Subject: outdoor battery cabinet for relay stations

Hello,

We run radio relay stations at the ends of weak rural power lines. When the mains fails, a station drops off the network. We need an outdoor battery storage cabinet that takes over, and we expect to order 300 a year.

It must supply 4 kW at 230 V, 50 Hz for eight hours when new, and recharge from the mains alone within two days. Most stations also have a solar array of about 1.5 kW, at up to 130 V and 15 A, which should charge it too. One failed battery unit must not take the station down. Our fitters may only work on batteries below 60 V DC.

The cabinet stands on a concrete pad with its back to a wall, so all work is done from the front. It may take up 1.8 m in width, 0.85 m in depth and 1.6 m in height, and we fix it with M12 anchors. Open doors may reach no more than 1 m in front of the body, and must open to at least 110 degrees. The cables come up through the pad near the middle, 150 mm behind the cabinet's front: mains and load, each 3 x 6 mm², solar 2 x 10 mm², and a 25 mm² earth.

Our lorry crane lifts 400 kg at the reach we need. After that there are two people, who may carry 50 kg between them.

The sites are shaded, from -10 to 35 °C, with driving rain and dust, so we ask for IP54. Snow load is 0.8 kN/m². Nobody is on site, so it must take our padlock.

We aim at a works cost below 14,000 euros. We know you as a sheet-metal and switchgear shop with no large presses and a small assembly team.

Kind regards

# The design

## From eight hours to eight modules

I allow 350 W of losses: (4.0 + 0.35) kW x 8 h = 34.8 kWh. Sixteen lithium iron phosphate cells of 3.2 V and 100 Ah make 51.2 V and 5.12 kWh, and 57.6 V when charging, which stays under 60 V. Seven such modules hold 35.8 kWh and would be drained to 97%. Eight hold 41.0 kWh and use 85%.

Sixteen cells weigh 16 x 1.95 = 31 kg, and a complete module about 45 kg. A module of 32 cells would pass 50 kg on its cells alone. All eight work in parallel, so one can drop out.

## Where 128 cells can stand

A module is 440 wide, 450 deep and 151 high, on a pitch of 155.6 mm (3.5 U of a 19-inch rack). The conversion gear needs about 640 mm of height above the modules.

| Layout | Size that decides | Result |
|---|---|---|
| One stack of eight, gear above | 172 + 8 x 155.6 + 640 = 2,057 high | over 1.6 m |
| Two stacks, one behind the other | 2 x 450 = 900 deep before any bars | over 0.85 m, and the rear one is out of reach |
| Two stacks side by side, gear above | 1,440 high, 745 deep | chosen |

All the conversion gear except the mains charger, which hangs on the left wall, sits on one mounting plate, 1,336 x 1,180 mm. It is built on the bench and passes through the door opening of 1,408 x 1,210 mm. The gland plate lies between the racks, 150 mm behind the front, over the pad's cables.

## Drawing a module from the front

Bolted front leads would mean two heavy joints per module, and loose ends and bare plus posts that the bank keeps live, where a slip could burn a fitter. Instead, each module plugs onto two upright copper bars behind its rack, and four M6 screws hold its ears. All its current passes through the jaws at its rear, and its front has no bare pole. Sprung jaws grip the 5 mm bars. The support angles leave the module 1.5 mm of play to each side, and the slots that admit the bars leave 2 mm, which keeps 0.5 mm for the scatter of the bars' own position.

The bars are 30 x 5 mm. At a 9 mm hole, 105 mm² remain, so even the whole bank's 105 A gives 1.0 A/mm².

The cells stand between 6 mm steel plates, with a 10 mm foam pad squeezed to 7. I estimate 3 kN on each row, to be tested. Humped links let the cells swell.

## Parting a fault from the station

Each module has its own 125 A breaker, and a management board that opens its minus. With one module out, the other seven carry 4,350 W / 43.2 V / 7 = 14 A each, against a rating of 100 A.

The bank feeds the inverter through a 160 A fuse that breaks 25 kA; I expect about 18 kA at the bars. The positive cross bars pass 15 mm in front of the negative bar, and 11 mm at the longest bolt end.

The charge controller gives 40 A, or 1.73 kW at the lowest bank voltage of 43.2 V. The mains charger gives 20 A.

## Two leaves, three locking points

A single door would reach 1.50 m forward. Two leaves meet 150 mm left of the middle, and the larger reaches 0.90 m. The hinge axes stand 12 mm ahead of the body, and the doors swing to 121.5° before their edge meets the shell.

The right leaf overlaps a gutter strip on the left one and so holds it. A quarter turn drives two rods 28 mm, 24 mm of it past the frame's edge, and swings a tongue behind the strip. The handle takes a padlock.

## Rain, frost and 350 W of heat

A cooling unit would cost money and power. The back stands against a wall, and the other three upright faces measure 3.7 m²; at an assumed 5.5 W/m²K they shed 350 W with an air rise of 17 K. Vents low in one door and high in both lessen this and let cell gas out. Each has a filter mat behind a louvred hood.

The door gaskets are squeezed from 12 to 8 mm on a lip that folds forward from the frame, so water runs round the opening. Heating films warm the cells for charging in frost.

## Lifting, anchoring and snow

Complete, the cabinet weighs about 620 kg, too much for the crane. It travels without modules at about 620 - 8 x 45 = 260 kg, on two bars through the plinth.

Anchors at the rear corners would need a fitter beside the cabinet. The rear pair sits 0.40 m behind the front instead, within an arm's reach; the 1.8 m leave 150 mm beside the body for it. I assume a gust of 40 m/s, or 1.0 kN/m²: on 1.54 x 1.44 m it gives 2.2 kN, and 2.2 x 0.72 = 1.6 kN m. Even without the cabinet's weight, each rear anchor then holds 1.6 / (2 x 0.40) = 2.0 kN against tipping forward, and each front one 1.6 / (2 x 0.61) = 1.3 kN against tipping back. I allow an M12 anchor 5 kN in sound concrete.

The roof is designed for 1,100 N of snow; the brief asks for 0.8 kN/m² x 1.54 x 0.745 m = 918 N. Rails 460 mm apart support its 2 mm sheet. Under 960 N/m², a strip bends to 960 x 0.46² / 8 = 25 N m per metre, or 38 MPa.

## What 300 cabinets and 2,400 modules pay for

The cost aim and the lack of large presses decide for folded or flat sheet in all large pieces. Tapped collars, drawn in the turret, save the small team many loose nuts. Moulds and a progressive die are kept for small module parts. One vacuum-forming tool makes both inverter covers.

| Pieces | Material | Process and what it asks |
|---|---|---|
| Shell, roof, doors | galvanised DX51D, 2 mm | laser or turret, brake; welded, primed at the seams, powder coated |
| Vents, hoods, meeting strip | galvanised DX51D, 1.5 mm | laser or turret; brake for hoods and strip |
| Plinth channels | S235, 4 mm | laser or turret, brake; hot-dip zinc, powder coated |
| Rack posts, support angles | S235, 2 mm | turret or laser, brake; pin holes for the welding jig; zinc plated |
| Mounting plate | galvanised DX51D, 2.5 mm | turret, brake; tapped collars |
| Module tray, lid, front | DC01, 1.5 to 2 mm | turret, brake, powder |
| Humped cell links, 36,000 a year | aluminium 1350, 2 mm | progressive die |
| Rack bars | copper, silvered | sawn from flat bar, drilled |
| Jaws | beryllium copper, 1.5 mm | laser, multi-slide |
| Jaw blocks; bezels | PBT-GF30; PC-ABS | injection moulding; draft, slides for the bezels' barbs |
| Inverter covers | PC-ABS, from 3 mm sheet | vacuum forming, 1° draft |
| Central bars' base | GPO-3 laminate, 10 mm | routed |
| Door gaskets | EPDM foam | extruded profile, cut to length |

We buy cells, breakers, isolator, fuses, shunt, swing handle, glands, fans, wiring duct and the transistor modules. We build inverter, controller and charger around those modules.

## Bench first, modules last

1. Weld and coat plinth and shell, bolt them together, add the roof.
2. Fit the wall ducts, hang the mounting plate, fit the gland plate and the charger, then wire the plate.
3. Bolt in the racks and connect their bars.
4. Hang the doors, with their hinges pinned on the bench.
5. On site, anchor the empty cabinet and connect its cables.
6. Slide in the modules and close their breakers last.

## Check against the brief

| Target | Verdict |
|---|---|
| 4 kW for 8 h | capacity met with warm cells, 34.8 of 41.0 kWh; at -10 °C they give less, and whether the films must keep them warm on standby has to be worked out; inverter rated 5 kW, to be tested |
| Recharge in two days | 680 Ah / 20 A = 34 h plus the final taper; to be tested. In frost the heating films can draw 8 x 150 W / 51.2 V = 23 A, more than the charger gives, so I must still work out how long they run. I have the controller release the mains charger whenever the bank is not full: after an outage, but also when the boards' own draw has drained it, and at sites with solar too, where a charger held off until the bank is low could leave it half full on dull days |
| Solar 1.5 kW, 130 V, 15 A | rated 1.73 kW at worst, 150 V, 20 A; to be tested |
| One module may fail | met for a module that switches off, and eight hours then takes 97% of the rest; missed for a short inside a module, see below |
| Below 60 V DC | met, 57.6 V |
| 1.8 x 0.85 x 1.6 m | met: 1.58 m over the anchor tabs, 0.745 m, 1.44 m |
| Work from the front; M12 anchors; pad cables | met; the rear anchors are reached from the front, 0.40 m behind it |
| Doors: reach 1 m, open 110° | met: 0.90 m, 121.5° |
| Crane 400 kg; module 50 kg | about 260 and 45 kg, estimated; to be weighed |
| -10 to 35 °C; IP54 | to be tested; the air inside could reach 35 + 17 = 52 °C, so the ratings of cells and devices must first be checked against that |
| Snow 0.8 kN/m² | designed for 0.96; to be tested |
| Padlock | met for a shackle that passes a 7 mm hole; the buyer's shackle size is still to be asked |
| Under 14,000 euros | not costed; folded sheet, few tools and no cooling unit serve it, but the parts list must be priced before release |

Weak spots I must still settle:

- The doors have no stay. A gust of about 15 m/s on an open leaf could bend its hinges, so in wind doors are held or kept shut. A slamming leaf can also hurt a fitter. The need for a stay that locks each leaf open at 110° or more is missed; stay and hinges must be worked out for wind.
- Where hinge arms pass under the gasket, it is squeezed to 5 mm, not 8. The IP test must look there.
- A short inside one module could draw 7/8 of 18 kA, about 16 kA, back through its breaker, which breaks only 10 kA. This needs a fuse or a stronger breaker; one that breaks 16 kA at 57.6 V and fits the module has still to be found.
- The left door has no earth strap; it carries nothing electric, but wires run behind it. Its bond through the hinges must be measured, and a strap like the right door's added if that is poor.
- The boards have no firmware yet, and the battery monitors' pin numbers must be checked before boards are ordered.
- The model printed after this text lacks the door stays, the fuse or stronger breaker in each module, the firmware and checked pin numbers.

design.py (build123d, millimetres) builds the pieces and their assembly, and ends with product, the parts list, where each made piece names the folder of its shop programs. Its other words: bodies: what moves as one, the first standing still; joins: how the copies of a body hold; joints: a tree, each at 0 in the pose drawn; stops: copies that meet at the end of a range; loops: pins that close a linkage; followers: pushed along until they touch; order: each copy with the way it comes from, and how far; show: about six seconds of the product at work; stands: false if it is held, hung or bolted down; mounted: what a wall, door or bench holds; carries: the load of its use; yearly: how many are made in a year; spec: the ratings, loads, sizes and flows of such a product; drives: what moves each axis; tools: tool points with their payload; harnesses: wires and cables with their ends, holds and runs, cut to length. Part 1 of 7:

FILE: design.py
import math

from build123d import *


# Shell, plinth and roof. y = 0 is the front face of the shell.
WIDTH, DEPTH = 1500, 650
HALF = WIDTH / 2
SHEET, THIN = 2, 1.5
CORNER_GAP = 0.2  # between flanges that meet
PLINTH_H, PLINTH_T, PLINTH_FLANGE = 85, 4, 50
FLOOR_Z = PLINTH_H + SHEET
TOP_Z = 1410
CEILING_Z = TOP_Z - SHEET
WALL_X = HALF - SHEET
BACK_Y = DEPTH - 2 * SHEET  # inner face of the back
OPENING_X, SILL_Z, HEAD_Z = 704, 135, 1345
LIP_OUT, LIP_W = 22, 18  # the gutter's lip, on which the gaskets seat
FASCIA_SCREWS = [(x, z) for x in (-610, 0, 610) for z in (15, 60)]
SHELL_BOLT_IN, SHELL_BOLT_PITCH = 30, 490
PLINTH_MID_Y = (DEPTH + SHEET) / 2
BEARER_HOLE = 22
LIFT_HOLE, LIFT_PITCH = 32, 240  # for lifting bars through the plinth
ANCHOR_TAB, ANCHOR_OUT, ANCHOR_Y = (40, 70, 8), 21, (37, 400)  # the rear anchors are within reach from the front
ROOF_HALF, ROOF_FRONT, ROOF_REAR = 770, -75, 670
ROOF_EAVE_Z, ROOF_Z = 1390, 1440
ROOF_FALL = 12  # to the rear
ROOF_STUD_X, ROOF_STUD_Y = 690, (100, 545)
ROOF_RAILS, ROOF_RAIL_W, ROOF_RAIL_IN = 4, 40, 20
ENTRY_AT, ENTRY_PLATE = (25, 150), (220, 90)  # gland plate between the racks; it lifts out for its glands to be tightened
ENTRY_SCREWS = [(x, y) for x in (-60, 60) for y in (-35, 35)]
ENTRY_GASKET = 2.5  # squeezed until the plate lies on the floor's collars
ENTRY_GLANDS = [(x, 0) for x in (-66, -22, 22, 66)]
SITE_RAIL_AT, SITE_RAIL_L = (ENTRY_AT[0], 72), 190  # low behind the sill, where a screwdriver reaches the site terminals with all modules in
SITE_BLOCK, SITE_MOUTH = (176, 44, 38), (14, 27)  # the mouths' depth and height
SITE_WAYS = [(x, count, 12, mouth) for (x, _), count, mouth in zip(ENTRY_GLANDS, (3, 2, 3, 1), (8, 9, 8, 12))]
# Cable glands: thread, and the bore of the seal when it is drawn tight on its cable.
GLANDS = {"Gland M20": (20, 10.5), "Mains gland": (25, 15), "Solar gland": (25, 17), "Earth gland": (20, 9.5), "Data gland": (20, 6),
          "Gland M25": (25, 13.5)}
BRASS_GLAND, GLAND_SEAL, GLAND_GRIP = (25, 13), 12, 19  # the seal's start and its middle, from the shoulder
SITE_GLANDS = ["Mains gland", "Solar gland", "Mains gland", "Earth gland"]  # mains, solar, output, earth
STRUT_Y, STRUT_Z, STRUT_L, STRUT_STUDS = 360, 183, 320, 250
LAMP_X, LAMP_Y, LAMP_L, LAMP_W, LAMP_H, LAMP_STUDS = 272, 290, 490, 64, 50, [(-180, -42), (180, -42)]
LAMP_RIBS, LAMP_SEAM = (50, 8), 25
SWITCH_AT, SWITCH_STUDS, SWITCH_TRAVEL = (8, 1326), [(-12, 42), (12, 42)], 6

# Doors, as they lie when shut.
DOOR_X, MEETING_X, DOOR_GAP = 748, -150, 4
DOOR_Z0, DOOR_Z1 = 92, 1376
DOOR_MID_Z = (DOOR_Z0 + DOOR_Z1) / 2
DOOR_FACE_Y, DOOR_DEEP = -32, 28
SKIN_Y = DOOR_FACE_Y + SHEET
LEFT_OPEN, RIGHT_OPEN = 92.5, 107.5
DOOR_SWING = 121.5  # the doors have no stay: here their edge lies on the corner of the shell
GASKET_H = 12  # squeezed by a third
GUTTER_X, GUTTER_Y, LIP_NOTCH = (-18, 12), -3, 28  # the meeting strip's channel, from the meeting line
END_GAP, END_SEAL_T = 4, 6  # between the meeting strip and the sill or head
HINGE_X, HINGE_Y, HINGE_Z = 741, -12, (183, 1289)
HINGE_T, HINGE_PLAY, LEAF_H, EYE_R, EYE_BORE = 3, 1, 66, 6, 6.2
HINGE_LUG_Z = (-LEAF_H / 2, LEAF_H / 2 + HINGE_PLAY + HINGE_T)  # the upper faces of the two lugs on the frame
HINGE_NOTCH, HINGE_NOTCH_Z = 100, -5  # in the door's edge
PIN_D, PIN_PLAY, HINGE_PIN_L, HINGE_PIN_Z = 6, 0.1, 80, -38
CLIP_D, CLIP_GROOVE, CLIP_PLAY = 4, 0.75, 0.3  # E-clip DIN 6799
CLINCH_HOLE = 6.4  # self-clinching nut M5
HINGE_SCREW, HINGE_FOOT = (-12, -13), (-18, 2, -20)  # the lug's screw passes beside the pin; its foot's two edges and end
LEAF_STUDS = {-1: (-14, -84), 1: (-10, -97)}  # from the pin, on the left and on the right door
ARM_W, ARM_CRANK, HINGE_PAD, HINGE_PAD_X = 9, -30, (48, 42, 4), -86
DOOR_EARTH_X, WALL_EARTH = -74, (728, 240)  # studs of the strap across the lower right hinge
# Vents: middle x and z, width, height, slot length, column pitch, rows, row pitch, screws across and up.
RIGHT_VENT = (314, 1209, 574, 194, 112, 136, 13, 12, 5, 3)
LEFT_VENT = (-445, 1209, 382, 194, 72, 86, 13, 12, 3, 3)
LOW_VENT = (-445, 209, 382, 84, 72, 86, 6, 11, 2, 2)
VENT_COLUMNS, VENT_SLOT, VENT_EDGE, VENT_HOLE = 4, 6, 10, 4.8
HOOD_DEEP, HOOD_LAP = 16, 4  # a louvred hood outside each vent holds its filter mat
FILTER_T, FILTER_LAP = 17, 4  # the mat reaches past the slots, and the hood presses it onto the panel
LOUVRE_L, LOUVRE_W, LOUVRE_H, LOUVRE_PITCH = 72, 14, 7, (86, 22)  # rain louvres in the hoods

# Three-point lock. Origin on the door's inner face, z into the cabinet, x toward the meeting edge.
LOCK_X, LOCK_Z, LOCK_TURN = -96, 730, 90
LOCK_SCREWS = [(0, -35), (0, 35)]
SPINDLE_D, SPINDLE_PLAY, SQUARE, SPINDLE_TAP = 16, 0.08, 11, 13  # for a full pull on the lever, 18 Nm
CASE_H, CAM_Z, CAM_T, CAM_R, CAM_REACH = 29, 29.2, 4, 26.5, 48
CASE_FOOT, CASE_BODY, CASE_R = (34, 86, 4), 40, 6
CAM_NOSE, CAM_LEAD = 20, (8, 17)  # width of the tongue; run and angle of its lead-in
CAM_WASHER = (15, 1.2)
CRANK_R, STOP_R, STOP_D, TIGHT = 20, 14, 6, 0.03
CRANK = CRANK_R * math.sin(math.radians(LOCK_TURN / 2))
ROD_D, ROD_OFF, ROD_START, LINK_T = 10, 40, 42, 3
TIP_L, TIP_BORE, TIP_SEAT, TIP_CLEAR = 30, 15, 9.9, 4
TIP_PIN, TIP_PIN_Z = (3, 12), 8
ROD_REACH = (HEAD_Z - TIP_CLEAR - LOCK_Z, LOCK_Z - SILL_Z - TIP_CLEAR)
GUIDE_Y, GUIDE_STUDS = (552, -542), [(-15.5, 0), (15.5, 0)]
ESCUTCHEON_Z, LEVER_Z, LEVER_L, LEVER_LIFT = -14, -25, 135, 30  # swing handle
ESCUTCHEON, ESCUTCHEON_Y, ESCUTCHEON_TAP = (36, 170, 8), -38, 7.5
LAND, LAND_H, LAND_GASKET = (26, 160, 3), 1, 1.5  # the escutcheon's seat on the door; the gasket round it is squeezed by a third
CHEEK_Y, CHEEK_Z, PADLOCK_Y, PADLOCK_D = (-115, -65), LEVER_Z - 8, -100, 7
LEVER_W, LEVER_T, LEVER_PLAY, LEVER_PIN = 22, 12, 0.6, 5
SPINDLE_FLANGE, TONGUE, FORK_W = (25, 3), (10, 14), 10.2
FORK_DEEP = TONGUE[1] / 2 * (math.cos(math.radians(LEVER_LIFT)) + math.sin(math.radians(LEVER_LIFT)))
LEAD_IN = 0.8

# Racks. Origin under the middle of the modules' fronts.
RACK_X, RACK_Y = 416, 90
U = 44.45
BAY_Z = [172 + k * 3.5 * U for k in range(4)]
RACK_HALF, RACK_OPEN, RACK_HOLES, RACK_TOP, RACK_REAR = 260, 451, 465.1, 800, 470
RACK_MID_Y = (SHEET + RACK_REAR) / 2
POST_LEG, POST_HOLE_X, BOND_Z = 45, 249, 738
JIG_HOLE, JIG_Y, JIG_Z = 4, 30, 23  # pins through post and support angle set its height for welding
STRIP_EARTH_Z, FLOOR_EARTH = 345, (-385, 590)  # bonds of left rack and shell
RACK_EARTH, SHELL_EARTH = (420, 501), (520, 501)  # studs in the floor for the right rack's bond and for the lead from the earth bar
PLATE_EARTH = [(FLOOR_EARTH[0], 250), (-480, STRIP_EARTH_Z)]
FOOT_T, FOOT_X, FOOT_Y = 4, 242, (-14, 410)
FOOT_W, FOOT_ENDS = 44, (-28, 476)
TIE_TONGUE_Y, TIE_TONGUE_W, TIE_TONGUE_TOP, FOOT_TIE_Z = 372, 10, 168, {-1: (121, 138), 1: (129, 146)}  # the battery leads are tied to it
FRONT_RAIL_Z, REAR_RAIL_Z, RAIL_H = 145, (BAY_Z[0] + 115, BAY_Z[3] + 115), 24
RAIL_RIVET_Z, RAIL_RIVET_HOLE = 13, 4.3  # two rivets through the front rail set the width of the rack for welding
POST_WINDOW, POST_WINDOW_AT = 12, (245, 135)
PLUS_X, MINUS_X = 177, 132  # upright bars that the modules plug onto
BAR_W, BAR_T, BAR_EDGE, BAR_Y, BAR_Z0, BAR_Z1 = 30, 5, 1, 493, 100, 730
BAR_POST_Z, BAR_LUG_Z, BAR_POST_H, BAR_POST_STUD, BRACKET_T = (300, 640), (115, 148, 181), 40, 17, 3
LUG_T = 2.5  # room for a cable lug under a bolt's head or a nut, which the order fits before the lug
STUD_FLANGE_D, STUD_FLANGE_T = {6: 14, 8: 9.5}, 1  # weld studs; an earth lug lies on the wide, bare flange of the M6

# Battery module. Origin at the middle of the front's lower edge.
MODULE_W, MODULE_D, MODULE_H = 440, 450, 151
INNER_X = MODULE_W / 2 - THIN
EAR_SPAN, EAR_H, EAR_HOLE = 482.6, 129, 57
EAR_SCREWS = [(26, -35), (26, 35)]
HANDLE_X, HANDLE_D, HANDLE_SPAN, HANDLE_OUT, HANDLE_R = 232, 12, 88, 36, 18
HANDLE_WALL = 2
LID_DEEP, LID_SCREW_Y, LID_SCREW_Z = 16, 110, MODULE_H - 10
CELL_L, CELL_T, CELL_H, POLE_PITCH, POLE_H = 160, 50, 116, 97, 2.6
FILM, ROW_PITCH, PACK_X, PACK_Y = 0.5, 162, -52, 28
CELL_X = (PACK_X - ROW_PITCH / 2, PACK_X + ROW_PITCH / 2)
CELL_Y = [PACK_Y + FILM + CELL_T / 2 + k * (CELL_T + FILM) for k in range(8)]
PACK_END = CELL_Y[-1] + CELL_T / 2 + FILM
PACK_HALF = (ROW_PITCH + CELL_L) / 2
HEATER_Z, HEATER_TAB_Y, HEATER_CAP = THIN + FILM, 230, (16, 24, 6)
HEATER_CAP_X = PACK_HALF + 14
CELL_Z = HEATER_Z + FILM
POLE_Z = CELL_Z + CELL_H + POLE_H
END_POLE_X = CELL_X[1] + POLE_PITCH / 2
END_T, PAD_T, PAD_FITTED = 6, 10, 7  # the pad presses each row with 3 kN; plates and ties bear the 10 kN of aged cells
END_Y = (PACK_Y - PAD_FITTED - END_T / 2, PACK_END + END_T / 2)  # middles of the pressure plate and the end plate
END_TABS, END_TAB_W, END_TONGUES, END_TONGUE, TAB_PLAY = (4, 80), 30, (2, 20), (10, 3), 0.3  # into the tray's floor and the hold-down bars
HOLD_W, HOLD_H, HOLD_PAST = 48, 12, (6, 11)
HEATER_FUSE, HEATER_FUSE_TAB = (12, 40), (8, 12)
LINK_W, LINK_END, LINK_HOLE, LINK_CORNER = 24, 11, 4, 2
HUMP_TOP, HUMP_H, HUMP_ANGLE = 8, 4, 35
STRAP_W, STRAP_Z, END_LINK_T, MINUS_LINK_W, TONGUE_IN = 16, 98, 3, 22, 9.5
PLUS_LEAD_X, PLUS_LEAD_Y, TONGUE_TAIL = 119, 135, 30  # the plus lead's loop beside the cells, and the leg that it is welded to
DISPLAY_AT, DISPLAY_BEZEL, DISPLAY_OFF = (-148.5, 64), (107, 67), (-14, -5)
JACK_OFF, BUTTON_OFF, BEZEL_BOSSES = (38, -10), (38, 16), [(-42, 22), (20, 22)]
BREAKER_AT, BREAKER_BEZEL, BREAKER_POCKET = (165, 63), (80, 56), (64, 40)
DISPLAY_POCKET, SCREEN, JACK = (62, 34), (54, 22), (16, 30)
BEZEL_LAP, BEZEL_PLAY, BEZEL_SKIRT = 2.5, 0.5, 8
BARB_W, BARB_OUT, BARB_Z, BARB_BEAM = 10, 0.8, -SHEET - 0.3, 36  # a window in the skirt leaves each barb on a beam that bends
LIGHTS_X, LIGHTS_Z, LIGHT_D = (-33, -16.5, 0, 16.5, 33, 123), 114, 4.7
PEG_X, PEG_D, DISPLAY_PLUG, LIGHT_HOLE = -45, 2.5, (123, 105), 5.5
PIPE_REST, PIPE_BOSS = [(DISPLAY_PLUG[0] + x, DISPLAY_PLUG[1]) for x in (-15, 15)]  # on both sides of the plug
ROOT_R, POCKET_R = 0.5, 0.8  # inside corners of the mouldings
BOARD_T, DISPLAY_BOARD_Y = 1.6, 9
BMS_Y, BMS_Z, BMS_SIZE, SPREADER_T = 300, CELL_Z + 70, (280, 100), 6
BMS_SCREWS = [(x, y) for x in (-85, 125) for y in (-40, 40)]
TAP_PLUGS, FRONT_PLUG, REAR_PLUG, HEATER_PLUG = [(45, 40), (90, 40)], (128, -8), (5, -42), (28, -6)  # sockets on the management board
TAP_PINS = [[f"CELL{k}" for k in cells] + [probe, "GND"] for cells, probe in ((range(9), "NTC1"), (range(9, 17), "NTC2"))]
HEATER_PINS = ["PACK+", "HEATER+", "HEATER-"]
LOOM_Z = 138
FRONT_PINS = ["+3V3", "GND", "SDA", "SCL", "WAKE", "CAN/GND", "CAN/H", "CAN/L"]
BMS_POST_X, BMS_POST_Y = 202, (CELL_Y[-1], 428)
JAW_Z, JAW_SEAT, JAW_IN, DATA_X = 60, 3, 10, 70
JAW_X, JAW_W, JAW_BLOCK, JAW_BOSS = (PLUS_X + MINUS_X) / 2, 30, (82, 44), 18
SHROUD_WELL, SHROUD_WALL, SHROUD_H, SHROUD_DRAFT = (23, JAW_W + 2 * ROOT_R), 4, 56, 1  # its rim stands 7 beyond the jaw
SHROUD_SLOT = [(4.5, 24), (5, SHROUD_H - 6), (7, SHROUD_H)]  # half of the flared slot that passes the rack bar
JAW_H, JAW_SLOT, JAW_SLOT_Z = 46, 10, 9  # the riveting punch passes between the fingers
DATA_OUT, DATA_SPARE, DATA_FLOAT = 16, 2.5, 1.5  # the plug stands out, may go further in, and floats up and down
JAW_SET = 1.2  # degrees by which each leg is bent further in than it sits
CONTACT_D, SPIGOT_D, SPIGOT_HEAD = 12, 6, (9, 2.5)

# Mounting plate and what it carries. Places are (x, height); their z points at the viewer.
PLATE_Y, PLATE_W, PLATE_Z0, PLATE_Z1, PLATE_T, PLATE_DEEP = 626, 1336, 170, 1350, 2.5, 16
PLATE_STUDS = [(x, z) for x in (-640, 640) for z in (200, 1320)]
PLATE_STUD, SLING_HOLES = (20, BACK_Y - PLATE_Y - PLATE_T, 14), [(-610, 1325), (610, 1325)]  # foot, its height, thread
PLATE_DUCT, WALL_DUCT = 60, 80  # depths that bring all lids into one plane
# Trunking: length, width, depth, and the fingers broken out for thick cables as (place, width, side).
CROSS_DUCT = (1336, 60, PLATE_DUCT, [(-582, 64, 1), (-280, 240, 1), (10, 170, 1), (205, 70, 1), (360, 60, 1), (540, 100, 1), (0, 150, -1), (-346, 30, -1)])
TOP_DUCT = (1050, 40, WALL_DUCT, [(-15, 170, -1), (111, 50, -1), (111, 20, 1), (496, 50, -1)])
SIDE_DUCT = (1186, 60, WALL_DUCT, [(170, 100, 1), (170, 100, -1), (-560, 50, 1), (-560, 50, -1)])
INNER_DUCT = (380, 60, PLATE_DUCT, [(-160, 50, -1)])
OUTER_DUCT = (436, 60, PLATE_DUCT, [(-132, 50, 1), (80, 20, 1)])
SHORT_DUCT = (324, 60, PLATE_DUCT, [(15, 230, 1), (-123, 70, -1)])
FLOOR_DUCT = (300, 60, WALL_DUCT, [])
ROOF_DUCT = (520, 60, 40, [])
CROSS_DUCT_AT, TOP_DUCT_AT, SIDE_DUCT_AT, FLOOR_DUCT_AT = (0, 885), (25, 1374), (700, 693), (0, 133)
INNER_DUCT_AT, OUTER_DUCT_AT, SHORT_DUCT_AT, ROOF_DUCT_AT = (136, 1162), (521, 1134), (328.5, 1002), (300, 1318)
TOP_LID_SEAM, FINGER_PITCH, FINGER_SLOT, DUCT_FIX, DUCT_SLOT = 755, 20, 8, 70, (12, 5.5)
RAIL_H35, RAIL_FOOT, MOUTH_Z, MOUTH_DEEP, TOGGLE_Z, TOGGLE_THROW = 7.5, 5.5, 29.7, 10, 68, 60
DIN_FOOT = [(16, RAIL_FOOT), (17.6, RAIL_FOOT), (17.6, 4.3), (16, 4.3), (16, 0)]
MAIN_RAIL_AT, MAIN_RAIL_L = (11, 1152), 176
# Breakers: poles, pole pitch, height.
MAIN_BREAKER, GRID_BREAKER, LOAD_BREAKER, MODULE_BREAKER = (4, 27, 118), (2, 27, 118), (2, 17.8, 85), (1, 27, 81)
RESIDUAL_BREAKER = (4, *LOAD_BREAKER[1:])  # two poles with their residual-current block: in at the top right, out at the bottom left
MAIN_BREAKER_X, GRID_BREAKER_X, RESIDUAL_BREAKER_X, LOAD_BREAKER_X = -23, 72, -18, 35.8
MOUTH_H, BLADE, LUG_L, FEED_L, FEED_H = 17, (12, 4), 52, 26, 26  # pin lugs and feed terminals; their blades lie on the floor of the breaker's clamps
FEED_APRON = 26  # carries a marker plate over the cables
MARKER, DUCT_MARKERS, BOX_MARKER = (86, 24, 1), [(211, 993), (372, 1017)], (-582, 1249)
PLATE_TIE_X, PLATE_TIE_Z, TIE_SLOT = (-593, -381, -166, 265, 520), (840, 822), (8, 3, 18)  # slots for cable ties: length, width, pitch
EARTH_TIE, SENSE_TIE, DATA_TIES, TIE_PLAY = (132, 505), (47, 710), [(DATA_X + x, 195) for x in (-RACK_X, RACK_X)], 0.5  # for upright cables
# Power modules: length, width, height, pitch and size of their screws, thickness of their ears
POWER_MODULE, TRANSISTOR_BANK = (63, 57, 10, 53, 4, 4), (100, 20, 6, 87.5, 3, 2.5)
# Ring cores: bore, outside, height, and the build of their windings
TRANSFORMER, CHOKE, CHARGER_RING, BUCK_RING = (44, 80, 36, 7), (27, 47, 17, 4.5), (24, 44, 17, 4), (28, 58, 22, 5)
TRANSFORMER_INNER, CHARGER_INNER, TAIL_WINDOW = 3.2, 2, ((27, 17), 20, 8)  # builds of the high-voltage windings, which lie under the others
SERIES_GAP, CHARGER_GAP = 3, 0.8  # in the ferrite rings
LINK_CAN, BULK_CAN = (35, 50), (30, 25)  # capacitors
CAN_PITCH, CAN_HOLE = 10, 2
# Terminal ways: middle, poles, pitch and mouth.
INVERTER_WAYS = [(-81, 1, 0, 16), (-11, 1, 0, 16), (26, 3, 5, 3), (65, 3, 8, 6), (117, 3, 8, 6), (91, 1, 0, 6)]  # plus, minus, data, output, mains, earth
SOLAR_WAY, CHARGE_WAY, DATA_WAY, LAMP_WAY, SENSE_WAY = (-93, 2, 20, 10), (-8.5, 2, 17, 10), (26, 3, 5, 3), (56, 2, 16, 6), (92, 2, 5, 3)
CHARGER_WAY, REMOTE_WAY, HOLD_WAY = (6, 2, 18, 10), (-18, 2, 5, 3), (105, 2, 5, 3)  # over the last two the controller holds the charger off
HOLD_PINS = ["HOLD+", "HOLD-"]

INVERTER_AT, INVERTER = (-298, 1168), (330, 368, 146)
INVERTER_R, COVER_T, COVER_DEEP, COVER_SPLIT, KEYPAD_Y = 16, 2.3, 26, -94, 52
COVER_PLAY, COVER_DRAFT, COVER_SCREW_Y, COVER_SCREW_Z = 0.5, 1, (-140, -60, 140), 129
COVER_SHEET, KEYPAD_WINDOW = 3, (96, 66, 3)  # the sheet thins as it is formed
COVER_SCREW_X = INVERTER[0] / 2 - (COVER_SCREW_Z - 2 - INVERTER[2] + COVER_DEEP) * math.tan(math.radians(COVER_DRAFT))
INVERTER_WALL = [v - 2 * (COVER_T + COVER_PLAY) for v in INVERTER[:2]]
WALL_R = INVERTER_R - COVER_T
INVERTER_FIX = [(x, y) for x in (-149, 149) for y in (-168, 168)]
INVERTER_GLANDS = ["Gland M25", "Gland M25", "Data gland", "Gland M20", "Gland M20"]
INVERTER_GLAND_X, INVERTER_GLAND_Z = [way[0] for way in INVERTER_WAYS[:-1]], 44
INVERTER_TERMINAL_Y, INVERTER_BOND, INVERTER_EARTH = -124, (-45, -150), (110, -165)
BLOCK_DEEP, BLOCK_Z, BLOCK_LEG, BLOCK_LEGS = 26, 26, 20, [(-46, -111), (91, -111)]  # the terminal block stands on two legs
SINK_AT, SINK, SINK_FEET = (-20, 5), (250, 120, 58), [(0, -68), (0, 68)]
BRIDGES = [(SINK_AT[0] + x, SINK_AT[1]) for x in (-75, 0, 75)]  # battery, link and mains
POWER_BOARD_Z, POWER_BOARD_X, POWER_BOARD = SHEET + SINK[2] + POWER_MODULE[2], -2, (306, 216)
BACK_POSTS = [(x, y) for x in (-147, 143) for y in (-100, 100)]
LINK_CAPACITORS = [(SINK_AT[0] + 37.5 * k, 62) for k in range(4)]
TRANSFORMER_AT, CHOKE_AT, CHOKE_PITCH = (-85, 126), (59, 140), 62
CHOKES = [(CHOKE_AT[0] + k * CHOKE_PITCH, CHOKE_AT[1]) for k in (-1, 0, 1)]  # the series choke, and the two of the output filter
COIL_CLAMP, MAT_T = (20, 8), 3
COIL_MAT = [(-134, 82), (-36, 82), (-36, 108), (152, 108), (152, 150), (132, 174), (-134, 174)]
COIL_Z = SHEET + MAT_T
COIL_PAD_Y, COIL_PADS = 98, [(-95, 36, 7), *[(x, 10, 3) for x in (-44, -8, 41, 79)]]  # middle, pitch and hole: primary, secondary, chokes
FAN_Z, FAN_SCREWS, FAN_PLUG, KEYPAD_PLUG = 33, [(-25, -25), (25, 25)], (-37, -66), (-20, -66)
FAN_X, FAN_Y, FAN_DEEP = INVERTER_WALL[0] / 2 - THIN, [SINK_AT[1] + y for y in (-30.5, 30.5)], 25
AIR_SLOT, AIR_PITCH, AIR_LAP = (41, 6), 8, 15
KEYPAD_PINS, FAN_PINS = ["+5V", "GND", "TX", "RX"], ["FAN_12V", "FAN"]

CONTROLLER_AT, CONTROLLER = (353, 1252), (234, 163, 71)
CONTROLLER_SINK_H, CONTROLLER_SINK_BASE, CONTROLLER_PILLAR = 27, 5, 35
CONTROLLER_BOARD_Z = CONTROLLER_SINK_H + TRANSISTOR_BANK[2]
CONTROLLER_FIX = [(x, y) for x in (-129, 129) for y in (-62, 62)]
CONTROLLER_FLANGE_T, CONTROLLER_EARTH = 4, (127, 20)  # the earth stud stands on a bare land of the sink's flange
CONTROLLER_POSTS = [(x, y) for x in (-106, 106) for y in (-71, 71)]
BANK_AT, BUCK_AT, EARTH_POST = (-50, 0), (-28, 42), CONTROLLER_POSTS[2]  # the board senses earth through one pillar
STATUS_AT, STATUS_LAMPS, STATUS_PLUG = (0, -36), [(-33, -6.5), (-33, 6.5)], (75, 60)
STATUS_PINS = ["LAMP1", "GND", "LAMP2"]
TERMINAL_REST, TERMINAL_REST_Y, CONTROLLER_PIN_Y, PIN_GROOVE = (222, 40), -99, -95, (14, 3)
REST_LEG, REST_CLEAR = 6, CONTROLLER_SINK_H - CONTROLLER_SINK_BASE  # the rest's two arches are as high as the sink's flues
REST_ARCH = (TERMINAL_REST[0] - 3 * REST_LEG) / 2
CONTROLLER_PLUG_Y, CONTROLLER_BLOCK, PLUG_H = -120, 37, 22
SPARE_WAY = (-63, 1, 0, 10)  # for a second string; the block links it to the solar minus

CHARGER_AT, CHARGER = (360, 1116), (320, 280, 48)  # on the left wall: y, height
CHARGER_STUDS = [(-60, 152), (110, 152), (25, -152)]
CHARGER_SCREW_Z, CHARGER_INLET, CHARGER_SINK_AT, CHARGER_SINK_SCREWS = 12, (-110, 28), (45, 19), [(-100, 0), (100, 0)]
CHARGER_BLOCK_AT, CHARGER_NECK, CHARGER_EARTH = (124, -114), (46, 12), (-125, 50)
CHARGER_SEAM_X = -84  # an upright groove in the face of the heat sink
# The charger's board hangs under its heat sink, and is laid out from the sink's middle
CHARGER_BOARD, CHARGER_BOARD_Y, CHARGER_POSTS = (214, 218), 9, [(x, y) for x in (-100, 100) for y in (-90, 108)]
CHARGER_POST_HOLES = [(x, -y) for x, y in CHARGER_POSTS]  # as seen from the sink
BOOST_AT, CHARGER_COIL_AT, BULK_CAPACITORS = (-48, 58), (68, -15), [(0, 52), (0, 83)]
REMOTE_PLUG = (88, 112)
INLET_PADS, OUTLET_PADS = (-100, -40, 10, 2), (59, 110, 18, 3)  # middle, pitch and hole

ISOLATOR_AT, ISOLATOR, ISOLATOR_FIX, ISOLATOR_GLAND_Z = (610, 1152), (86, 100, 76), [(-35, 42), (35, -42)], 42
BOX_AT, BOX, BOX_SPLIT = (-578, 1137), (134, 162, 74), 46
BOX_RAIL_Y, BOX_RAIL_L, BOX_OPENING = 6, 129, (109, 46)  # six modules
BOX_FIX = [(-59.5, 0), (59.5, 0)]  # the rail's screws, beside the breakers
BOX_ENTRY_AT, BOX_ENTRY = (-2, 32), (62, 9)  # a slot in the bottom wall passes the wires
BOX_EARTH_AT, BOX_EARTH, BOX_EARTH_PITCH = (0, -58), (18, 14, 38), 8  # the box's own earth terminal
BOX_SCREWS = [(x, y) for x in (-56, 56) for y in (-68, 68)]
WINDOW, WINDOW_PIVOT = (124, 94, 17), (57, 79)
EARTH_AT, EARTH_OUT, EARTH_FIX, EARTH_WAYS = (360, 988), 65, (-46, 46), (-27, -9, 9, 27)
EARTH_BAR, EARTH_PASS = (108, 25, 8), 12  # the holes in the trunking for the bar's two pillars

# Central bars. The upright bar is negative; both cross bars are positive and stand clear above it.
BUS_Z0, BUS_Z1, BUS_HALF, BUS_WING = 428, 720, 95, (120, 480, 542)
BUS_BACK, BUS_FRONT, BUS_POST_H, BUS_RAISE = 25, 35, 10, 30
BUS_HEXAGON, BUS_NECK, BUS_TAIL, BUS_STUD = 16, 14, 14, 19  # the posts: across flats, neck, rear and front thread
BUS_SHOULDER = BUS_BACK - 1  # the necks stand out behind the thickest sheet
BUS_LOW, BUS_HIGH = BUS_FRONT + BUS_POST_H, BUS_FRONT + BUS_RAISE
BUS_FIX = [(-84, 707), (84, 707), (-108, 529), (108, 529)]
FUSE_X, FUSE_TOP, FUSE_PITCH = 47, 688, 61
FUSE_LOW, FUSE_Z = FUSE_TOP - FUSE_PITCH, FUSE_TOP - FUSE_PITCH / 2
CHARGE_FUSE_AT, CHARGE_FUSE, CHARGE_FUSE_FIX = (116, 655), (20, 50), [(-31, 0)]  # beside the base, where it opens from the front
RETURN_Z = 446
UPPER_BAR_Z, LOWER_BAR_Z = 656, 495
CROSS_BAR_T = 10  # tapped M8 for the lugs
BAR_FACE, LOW_FACE = BUS_HIGH + CROSS_BAR_T, BUS_LOW + BAR_T
BUS_POSTS = [(-FUSE_X, FUSE_TOP), (FUSE_X, FUSE_TOP), (FUSE_X, FUSE_LOW), (0, FUSE_TOP), (0, RETURN_Z), (FUSE_X, RETURN_Z)]
UPPER_INSULATORS, LOWER_INSULATORS = [(-24, UPPER_BAR_Z), (24, UPPER_BAR_Z)], [(-108, LOWER_BAR_Z), (108, LOWER_BAR_Z)]
LOWER_LUGS = [(x, LOWER_BAR_Z) for x in (-87, -35)] + [(-FUSE_X, RETURN_Z)]  # for palms 24 wide, DIN 46235
SPARE_LUGS = [(0, LOWER_BAR_Z), (70, LOWER_BAR_Z)]

X, Y, Z = Vector(1, 0, 0), Vector(0, 1, 0), Vector(0, 0, 1)
UP = (Align.CENTER, Align.CENTER, Align.MIN)
CUT, KEEP = Mode.SUBTRACT, Mode.INTERSECT
SIDES = (-1, 1)
MIDDLE = [(0, 0)]


# Sketches and features

def outline(points, rounded=(), r=0):
    """A closed outline; the corners listed in rounded get the radius r."""
    with BuildSketch() as sketch:
        Polygon(*points, align=None)
        if rounded:
            fillet([sketch.vertices().sort_by_distance((*points[k], 0))[0] for k in rounded], r)
    return sketch.sketch


def symmetric(half):
    """The points of an outline from those of its right half."""
    return half + [(-u, v) for u, v in reversed(half)]


def rounds(centres, d):
    with BuildSketch() as sketch:
        with Locations(*centres):
            Circle(d / 2)
    return sketch.sketch


def oblongs(centres, w, h, r=0):
    with BuildSketch() as sketch:
        with Locations(*centres):
            RectangleRounded(w, h, r) if r else Rectangle(w, h)
    return sketch.sketch


def slots(centres, length, w, turn=0):
    with BuildSketch() as sketch:
        with Locations(*centres):
            SlotOverall(length, w, rotation=turn)
    return sketch.sketch


def hexagon(flats):
    with BuildSketch() as sketch:
        RegularPolygon(flats / 2, 6, major_radius=False)
    return sketch.sketch


def folded(path, t, inside=None):
    """The section of a sheet t thick that lies on the left of path. Its bends have an inside radius of t, if none is given."""
    points, inside = [Vector(*p) for p in path], inside or t
    ways = [(b - a).normalized() for a, b in zip(points, points[1:])]
    lefts = [Z.cross(way) for way in ways]
    other = [p + (a + b) * (t / (1 + a.dot(b))) for p, a, b in zip(points, lefts[:1] + lefts, lefts + lefts[-1:])]
    bends = [(q, p) if a.cross(b).Z > 0 else (p, q) for p, q, a, b in zip(points[1:], other[1:], ways, ways[1:])]
    with BuildSketch() as sketch:
        Polygon(*points, *reversed(other), align=None)
        for corners, r in zip(zip(*bends), (inside, inside + t)):
            fillet([sketch.vertices().sort_by_distance(corner)[0] for corner in corners], r)
    return sketch.sketch


def prism(sketch, axis, start, end, mode=Mode.ADD):
    """Extrudes a sketch along "x", "y" or "z". The sketch's coordinates are the other two, in that order."""
    plane, way = {"x": (Plane.YZ, X), "y": (Plane.XZ, Y), "z": (Plane.XY, Z)}[axis]
    extrude(sketch.moved(Pos(way * start) * plane.location), amount=abs(end - start), dir=way * (end - start), mode=mode)


def block(x0, x1, y0, y1, z0, z1, mode=Mode.ADD):
    with Locations(((x0 + x1) / 2, (y0 + y1) / 2, (z0 + z1) / 2)):
        Box(abs(x1 - x0), abs(y1 - y0), abs(z1 - z0), mode=mode)


def holes(centres, d, axis, start, end):
    prism(rounds(centres, d), axis, start, end, CUT)


def turned(points):
    """Revolves an outline of (radius, z) about z."""
    revolve(outline(points).moved(Plane.XZ.location), Axis.Z)


def drafted(sketch, start, end, angle=1, mode=Mode.ADD):
    """Extrudes a sketch along z; it narrows on the way by the angle of draft."""
    extrude(sketch.moved(Pos(0, 0, start)), amount=end - start, taper=angle, mode=mode)


def lead_in(centres, d, z, way, size=LEAD_IN):
    """Chamfers the mouths of holes that run from z in the direction way (1 or -1)."""
    drafted(rounds(centres, d + 2 * size), z, z + way * size, 45, CUT)


def face_at(part, z):
    """The largest flat face at this height."""
    return part.faces().filter_by(Plane.XY).filter_by(lambda face: math.isclose(face.center().Z, z, abs_tol=0.01)).sort_by(SortBy.AREA)[-1]


def round_roots(part, z, r):
    """Rounds the feet of the ribs and bosses that stand on the face at z."""
    fillet([edge for wire in face_at(part, z).inner_wires() for edge in wire.edges()], r)


def collars(places, d, t):
    """Extruded and tapped holes. Each place lies on the sheet, its z the way the collar is drawn."""
    with Locations(*places):
        Cylinder((d + t) / 2, COLLAR_H[d], align=UP)
        Cylinder(d / 2, 2 * t, mode=CUT)


def pan(w, h, deep, t):
    """A sheet on z = 0 with four flanges folded up, relieved at the corners."""
    with BuildPart() as part:
        prism(folded([(-w / 2, deep), (-w / 2, 0), (w / 2, 0), (w / 2, deep)], t), "y", 2 * t - h / 2, h / 2 - 2 * t)
        prism(folded([(-h / 2, deep), (-h / 2, 0), (h / 2, 0), (h / 2, deep)], t), "x", 2 * t - w / 2, w / 2 - 2 * t)
        prism(oblongs([(s * (w - t) / 2, 0) for s in SIDES], t, h - 2 * (t + CORNER_GAP)), "z", 2 * t, deep)
        prism(oblongs([(0, s * (h - t) / 2) for s in SIDES], w - 2 * (t + CORNER_GAP), t), "z", 2 * t, deep)
    return part.part


def row(count, pitch, middle=0):
    return [middle + (k - (count - 1) / 2) * pitch for k in range(count)]


def grid(us, vs):
    return [(u, v) for u in us for v in vs]


def shifted(points, by):
    return [(u + by[0], v + by[1]) for u, v in points]


# Standard parts

PITCH = {3: 0.5, 4: 0.7, 5: 0.8, 6: 1, 8: 1.25, 12: 1.75, 20: 1.5, 25: 1.5}
FLATS = {3: 5.5, 4: 7, 5: 8, 6: 10, 8: 13, 12: 18}
NUT_H = {4: 3.2, 5: 4.7, 6: 5.2, 8: 6.8, 12: 10.8}
BOLT_HEAD = {5: 3.5, 6: 4, 8: 5.3}
PAN_HEAD = {2.9: (5.5, 2.4), 3: (5.6, 2.4), 4: (8, 3.1), 5: (9.5, 3.7), 6: (12, 4.6)}
COLLAR_H = {3: 1.2, 4: 1.4, 5: 1.8, 6: 2, 8: 3.4}
CONE_WASHER = {6: (14, 1.5), 8: (18, 2)}  # DIN 6796, pressed flat
BUTTON_HEAD = {3: (5.7, 1.65, 2), 4: (7.6, 2.2, 2.5), 5: (9.5, 2.75, 3), 8: (14, 4.4, 5)}


def make_pan_screw(d, length):
    head, high = PAN_HEAD[d]
    with BuildPart() as part:
        Cylinder(head / 2, high, align=UP)
        fillet(part.edges().sort_by(Axis.Z)[-1], high / 2)
        prism(rounds(MIDDLE, d), "z", -length, 0)
        for w, h in ((d, d / 5), (d / 5, d)):
            prism(oblongs(MIDDLE, w, h), "z", high / 2, high, CUT)
    return part.part


def make_button_screw(d, length):
    head, high, key = BUTTON_HEAD[d]
    with BuildPart() as part:
        Cylinder(head / 2, high, align=UP)
        fillet(part.edges().sort_by(Axis.Z)[-1], 0.85 * high)
        prism(rounds(MIDDLE, d), "z", -length, 0)
        prism(hexagon(key), "z", high / 3, high, CUT)
    return part.part


def make_bolt(d, length):
    with BuildPart() as part:
        prism(hexagon(FLATS[d]), "z", 0, BOLT_HEAD[d])
        prism(rounds(MIDDLE, d), "z", -length, 0)
    return part.part


def make_nut(d):
    with BuildPart() as part:
        prism(hexagon(FLATS[d]), "z", 0, NUT_H[d])
        holes(MIDDLE, d, "z", 0, NUT_H[d])
    return part.part


def make_washer_bolt(d, length):
    """Hexagon bolt with a captive conical washer, whose face is z = 0."""
    across, t = CONE_WASHER[d]
    with BuildPart() as part:
        Cylinder(across / 2, t, align=UP)
        with Locations((0, 0, t)):
            add(make_bolt(d, length))
    return part.part


def make_washer_nut(d):
    across, t = CONE_WASHER[d]
    with BuildPart() as part:
        add(sleeve(d + 0.4, across, t))
        with Locations((0, 0, t)):
            add(make_nut(d))
    return part.part


def make_clinch_nut():
    with BuildPart() as part:
        turned([(2.5, -0.9), (CLINCH_HOLE / 2, -0.9), (CLINCH_HOLE / 2, 0), (4.35, 0), (4.35, 2), (2.5, 2)])
    return part.part


def make_weld_stud(d, length):
    with BuildPart() as part:
        Cylinder(STUD_FLANGE_D[d] / 2, STUD_FLANGE_T, align=UP)
        Cylinder(d / 2, length, align=UP)
    return part.part


def make_stud(d, length):
    return rod(d, length)


def make_rivet(d, grip):
    with BuildPart() as part:
        prism(rounds(MIDDLE, 1.75 * d), "z", -grip - 0.6 * d, 0.6 * d)
        fillet(part.edges().filter_by(GeomType.CIRCLE), 0.55 * d)
        holes(MIDDLE, 2 * d, "z", -grip, 0)
        prism(rounds(MIDDLE, d), "z", -grip, 0)
    return part.part


def make_pillar(d, length):
    """Hexagon pillar with a stud below and a tapped hole above."""
    with BuildPart() as part:
        prism(hexagon(FLATS[d]), "z", 0, length)
        prism(rounds(MIDDLE, d), "z", -6, 0)
        holes(MIDDLE, d, "z", length - 5, length)
    return part.part


def make_standoff(d, length):
    return sleeve(d, d + 1.2, length)


def make_gland(d, seal):
    with BuildPart() as part:
        Cylinder(d / 2 + 1.5, d + 7, align=UP)
        fillet(part.edges().sort_by(Axis.Z)[-1], 3)
        prism(hexagon(d + 5), "z", 0, 6)
        prism(hexagon(d + 5), "z", 10, d + 1)
        prism(rounds(MIDDLE, d), "z", -8, 0)
        holes(MIDDLE, d - 7, "z", -8, GLAND_SEAL)
        holes(MIDDLE, seal, "z", GLAND_SEAL, d + 7)
    return part.part


def make_locknut(d):
    with BuildPart() as part:
        prism(hexagon(d + 5), "z", 0, 5)
        holes(MIDDLE, d, "z", 0, 5)
    return part.part


def sleeve(bore, d, length):
    with BuildPart() as part:
        Cylinder(d / 2, length, align=UP)
        holes(MIDDLE, bore, "z", 0, length)
    return part.part


def rod(d, length):
    with BuildPart() as part:
        Cylinder(d / 2, length, align=UP)
    return part.part


def slab(w, h, t, drilled=(), d=0, r=0):
    with BuildPart() as part:
        prism(oblongs(MIDDLE, w, h, r), "z", 0, t)
        if drilled:
            holes(drilled, d, "z", 0, t)
    return part.part


def make_e_clip():
    with BuildPart() as part:
        add(sleeve(4, 9, 0.7))
        block(0, 5, -1.6, 1.6, 0, 0.7, CUT)
    return part.part


def make_eye_nut():
    with BuildPart() as part:
        with Locations(Location((0, 0, 19), (90, 0, 0))):
            Torus(14, 4)
        Cylinder(10, 8.5, align=UP)
        holes(MIDDLE, 8, "z", 0, 14)
    return part.part


def make_cage_nut():
    """For the 9.5 mm square holes of a 19 inch rack."""
    with BuildPart() as part:
        prism(oblongs(MIDDLE, 12, 12), "z", 0, 5)
        prism(oblongs(MIDDLE, 9.5, 9.5), "z", -SHEET, 0)
        holes(MIDDLE, 6, "z", -SHEET, 5)
    return part.part


def make_anchor_stud():
    return rod(12, 36)  # the end that stands out of the concrete pad


def make_anchor_nut():
    with BuildPart() as part:
        add(make_nut(12))
        add(sleeve(12, 26, 2.5))
    return part.part


# Plinth

def plinth_section():
    return folded([(PLINTH_FLANGE, PLINTH_H), (0, PLINTH_H), (0, 0), (PLINTH_FLANGE, 0)], PLINTH_T)


def make_plinth_side():
    with BuildPart() as part:
        prism(plinth_section(), "y", PLINTH_MID_Y - DEPTH, DEPTH - PLINTH_MID_Y)
        collars(under(grid([SHELL_BOLT_IN], row(2, SHELL_BOLT_PITCH)), PLINTH_H - PLINTH_T), 8, PLINTH_T)
        holes(grid(row(2, LIFT_PITCH), [PLINTH_H / 2]), LIFT_HOLE, "x", 0, PLINTH_T)
    return part.part


def plinth_channel():
    """A cross member whose web reaches into the side channels."""
    with BuildPart() as part:
        prism(plinth_section(), "x", PLINTH_FLANGE - HALF, HALF - PLINTH_FLANGE)
        block(PLINTH_T - HALF, HALF - PLINTH_T, 0, PLINTH_T, 2 * PLINTH_T, PLINTH_H - 2 * PLINTH_T)
    return part.part


def make_plinth_beam():
    with BuildPart() as part:
        add(plinth_channel())
        holes(FASCIA_SCREWS, 8, "y", 0, PLINTH_T)
    return part.part


def make_plinth_bearer():  # carries the racks
    with BuildPart() as part:
        add(plinth_channel())
        collars(under([(a * RACK_X + b * FOOT_X, BEARER_HOLE) for a, b in grid(SIDES, SIDES)], PLINTH_H - PLINTH_T), 8, PLINTH_T)
    return part.part


def make_plinth_fascia():
    with BuildPart() as part:
        block(-HALF, HALF, 0, SHEET, 0, PLINTH_H - 1)
        holes(FASCIA_SCREWS, 9, "y", 0, SHEET)
    return part.part


def make_anchor_tab():
    out, long, t = ANCHOR_TAB
    with BuildPart() as part:
        prism(outline([(0, -long / 2), (out, -long / 2), (out, long / 2), (0, long / 2)], (1, 2), 3), "z", 0, t)
        holes([(ANCHOR_OUT, 0)], 14, "z", 0, t)  # M12 anchor
    return part.part


# Shell and roof

def hinge_screws():
    return shifted(grid([HINGE_X], [z + lug for z in HINGE_Z for lug in HINGE_LUG_Z]), HINGE_SCREW)


def side_wall():
    lip, root = OPENING_X + LIP_W, OPENING_X + 2 * SHEET
    with BuildPart() as part:
        path = [(lip, SHEET - LIP_OUT), (OPENING_X + SHEET, SHEET - LIP_OUT), (OPENING_X + SHEET, 0), (HALF, 0), (HALF, DEPTH), (HALF - 25, DEPTH)]
        prism(folded(path, SHEET), "z", SILL_Z, HEAD_Z)
        prism(folded([(root, 0)] + path[3:], SHEET), "z", PLINTH_H, TOP_Z)
        block(root, lip, -LIP_OUT, SHEET - LIP_OUT, SILL_Z - 2 * SHEET, HEAD_Z + 2 * SHEET)
        holes(hinge_screws(), CLINCH_HOLE, "y", 0, SHEET)
        holes(grid(row(2, STRUT_STUDS, STRUT_Y), [STRUT_Z]), 6, "x", WALL_X, HALF)
    return part.part


def make_right_side():
    with BuildPart() as part:
        add(side_wall())
        holes(shifted(duct_fixings(ROOF_DUCT), ROOF_DUCT_AT), 5, "x", WALL_X, HALF)
        holes([WALL_EARTH], 6, "y", 0, SHEET)
    return part.part


def make_left_side():
    with BuildPart() as part:
        mirror(side_wall(), Plane.YZ)
        holes(shifted(CHARGER_STUDS, CHARGER_AT), 5, "x", -HALF, -WALL_X)
    return part.part

def deck(path, z, lip_z):
    """Floor or top: a sheet at z whose front edge folds into the door frame and its gutter."""
    with BuildPart() as part:
        prism(folded(path, SHEET), "x", -OPENING_X - 2 * SHEET, OPENING_X + 2 * SHEET)
        block(-WALL_X, WALL_X, 2 * SHEET, BACK_Y, z, z + SHEET)
        block(-OPENING_X - LIP_W, OPENING_X + LIP_W, -LIP_OUT, SHEET - LIP_OUT, *lip_z)
    return part.part


def make_floor():
    path = [(SHEET - LIP_OUT, SILL_Z - LIP_W), (SHEET - LIP_OUT, SILL_Z - SHEET), (0, SILL_Z - SHEET), (0, PLINTH_H), (BACK_Y, PLINTH_H)]
    with BuildPart() as part:
        add(deck(path, PLINTH_H, (SILL_Z - LIP_W, SILL_Z - 2 * SHEET)))
        holes(grid(row(2, WIDTH - 2 * SHELL_BOLT_IN), row(2, SHELL_BOLT_PITCH, PLINTH_MID_Y)), 9, "z", PLINTH_H, FLOOR_Z)
        holes(grid([a * RACK_X + b * FOOT_X for a, b in grid(SIDES, SIDES)], [RACK_Y + y for y in FOOT_Y]), 9, "z", PLINTH_H, FLOOR_Z)
        prism(oblongs([ENTRY_AT], ENTRY_PLATE[0] - 50, ENTRY_PLATE[1] - 44), "z", PLINTH_H, FLOOR_Z, CUT)
        collars(over(shifted(ENTRY_SCREWS, ENTRY_AT), FLOOR_Z), 5, SHEET)
    return part.part


def make_top():
    path = [(BACK_Y, TOP_Z), (0, TOP_Z), (0, HEAD_Z + SHEET), (SHEET - LIP_OUT, HEAD_Z + SHEET), (SHEET - LIP_OUT, HEAD_Z + LIP_W)]
    with BuildPart() as part:
        add(deck(path, CEILING_Z, (HEAD_Z + 2 * SHEET, HEAD_Z + LIP_W)))
        holes(grid(row(2, 2 * ROOF_STUD_X), ROOF_STUD_Y), 10, "z", CEILING_Z, TOP_Z)
        holes([(s * LAMP_X + u, LAMP_Y - v) for s in SIDES for u, v in LAMP_STUDS], 5, "z", CEILING_Z, TOP_Z)
        holes(shifted(SWITCH_STUDS, SWITCH_AT), 4, "y", 0, SHEET)
    return part.part


def make_back():
    with BuildPart() as part:
        block(SHEET - WALL_X, WALL_X - SHEET, BACK_Y, BACK_Y + SHEET, PLINTH_H, TOP_Z)
        studs = shifted(duct_fixings(TOP_DUCT), TOP_DUCT_AT) + shifted(duct_fixings(FLOOR_DUCT), FLOOR_DUCT_AT)
        studs += [(s * SIDE_DUCT_AT[0], SIDE_DUCT_AT[1] + u) for s in SIDES for u, _ in duct_fixings(SIDE_DUCT)]
        holes(studs, 5, "y", BACK_Y, BACK_Y + SHEET)
    return part.part


ROOF_LINE = [(ROOF_REAR, ROOF_EAVE_Z), (ROOF_REAR, ROOF_Z - ROOF_FALL), (ROOF_FRONT, ROOF_Z), (ROOF_FRONT, ROOF_EAVE_Z)]


def make_roof():
    with BuildPart() as part:
        prism(folded(ROOF_LINE, SHEET), "x", SHEET - ROOF_HALF, ROOF_HALF - SHEET)
    return part.part


def make_roof_soffit():
    front = ROOF_FRONT + SHEET
    with BuildPart() as part:
        prism(folded([(front, ROOF_EAVE_Z + 20), (front, ROOF_EAVE_Z), (-SHEET, ROOF_EAVE_Z)], SHEET), "x", SHEET - ROOF_HALF, ROOF_HALF - SHEET)
    return part.part


def make_roof_cheek():
    with BuildPart() as part:
        prism(outline(ROOF_LINE, (1, 2), 2 * SHEET), "x", -SHEET / 2, SHEET / 2)
    return part.part


def make_roof_rail():  # its upright leg follows the roof's fall
    w = ROOF_RAIL_W / 2
    with BuildPart() as part:
        prism(folded([(-w, ROOF_Z), (-w, TOP_Z), (w, TOP_Z)], SHEET), "y", ROOF_RAIL_IN, DEPTH - ROOF_RAIL_IN)
        prism(outline(shifted(ROOF_LINE, (0, -SHEET))), "x", -w, w, KEEP)
    return part.part


def make_rating_plate():
    return slab(56, 30, 1, r=3)


def make_gland_plate():
    with BuildPart() as part:
        add(slab(*ENTRY_PLATE, SHEET, ENTRY_SCREWS, 5.5, 5))
        for piece, spot in zip(SITE_GLANDS, ENTRY_GLANDS):
            holes([spot], GLANDS[piece][0] + 0.3, "z", 0, SHEET)  # gland holes M25 and M20
    return part.part


def make_site_terminals():  # on a DIN foot; the site's cables come from +y, the cabinet's wires from -y
    (long, deep, high), (inside, z) = SITE_BLOCK, SITE_MOUTH
    with BuildPart() as part:
        prism(outline(symmetric([*DIN_FOOT, (deep / 2, 0), (deep / 2, high)]), (6, 7), 3), "x", -long / 2, long / 2)
        for way in SITE_WAYS:
            holes(grid(poles(way), row(2, deep - inside - 4)), way[3] / 2 + 1, "z", high - 4, high)
            for s in SIDES:
                holes(grid(poles(way), [z]), way[3], "y", s * deep / 2, s * (deep / 2 - inside))
    return part.part


def make_gland_gasket():
    with BuildPart() as part:
        add(slab(*ENTRY_PLATE, ENTRY_GASKET, ENTRY_SCREWS, 7.5, 5))
        prism(oblongs(MIDDLE, ENTRY_PLATE[0] - 50, ENTRY_PLATE[1] - 44, 6), "z", 0, ENTRY_GASKET, CUT)
    return part.part


def make_strike():
    return slab(50, 34, THIN, r=3)


def make_strut():
    """Strut channel 41.3 x 41.3, mouth 22.2."""
    with BuildPart() as part:
        prism(oblongs([(0, 20.65)], 41.3, 41.3, 3), "x", -STRUT_L / 2, STRUT_L / 2)
        room = symmetric([(18.15, 2.5), (18.15, 38.8), (13.6, 38.8), (13.6, 34.3), (11.1, 34.3), (11.1, 42)])
        prism(outline(room), "x", -STRUT_L / 2, STRUT_L / 2, CUT)
        prism(slots(grid(row(6, 50), [0]), 28, 7), "z", 0, 2.5, CUT)
    return part.part


def make_lamp():
    with BuildPart() as part:
        prism(outline(symmetric([(LAMP_W / 2, 0), (LAMP_W / 2, LAMP_H)]), (1, 2), 22), "x", -LAMP_L / 2, LAMP_L / 2)
        prism(outline(symmetric([(LAMP_L / 2, 0), (LAMP_L / 2, LAMP_H)]), (1, 2), 15), "y", -LAMP_W, LAMP_W, KEEP)
        prism(oblongs(grid(row(*LAMP_RIBS), [0]), LAMP_RIBS[1] / 2, LAMP_W), "z", LAMP_H - 2, LAMP_H, CUT)  # the diffuser's ribs
        prism(oblongs(grid([0], row(2, LAMP_W)), LAMP_L, 2), "z", LAMP_SEAM, LAMP_SEAM + 1, CUT)  # its seam with the body
        prism(oblongs(LAMP_STUDS, 24, 24, 3), "z", 0, 3)
        holes(LAMP_STUDS, 5.5, "z", 0, 3)
    return part.part


def make_lamp_clip():
    """The spring band that holds the lamp's diffuser."""
    with BuildPart() as part:
        prism(outline(symmetric([(LAMP_W / 2 + 1, 14), (LAMP_W / 2 + 1, LAMP_H + 1)]), (1, 2), 23), "x", -17, 17)
        prism(outline(symmetric([(LAMP_W / 2, 0), (LAMP_W / 2, LAMP_H)]), (1, 2), 22), "x", -17, 17, CUT)
    return part.part


def make_door_switch():
    with BuildPart() as part:
        prism(oblongs([(0, 10)], 46, 36, 2), "z", 0, 30)
        prism(oblongs([(0, 36)], 46, 30, 2), "z", 0, 3)
        holes(SWITCH_STUDS, 4.5, "z", 0, 3)
        holes(MIDDLE, 8.2, "z", 0, 16 + SWITCH_TRAVEL)
    return part.part


def make_switch_plunger():
    with BuildPart() as part:
        prism(rounds(MIDDLE, 8), "z", SKIN_Y - SHEET - SWITCH_TRAVEL + 2, 16)
        fillet(part.edges().sort_by(Axis.Z)[0], 1)
    return part.part


# Doors. Vents and door pans are drawn from inside: their x runs against the cabinet's.

def vent_screws(vent):
    _, _, w, h, *_, across, up = vent
    us, vs = row(across, (w - 2 * VENT_EDGE) / (across - 1)), row(up, (h - 2 * VENT_EDGE) / (up - 1))
    return grid(us, (vs[0], vs[-1])) + grid((us[0], us[-1]), vs[1:-1])
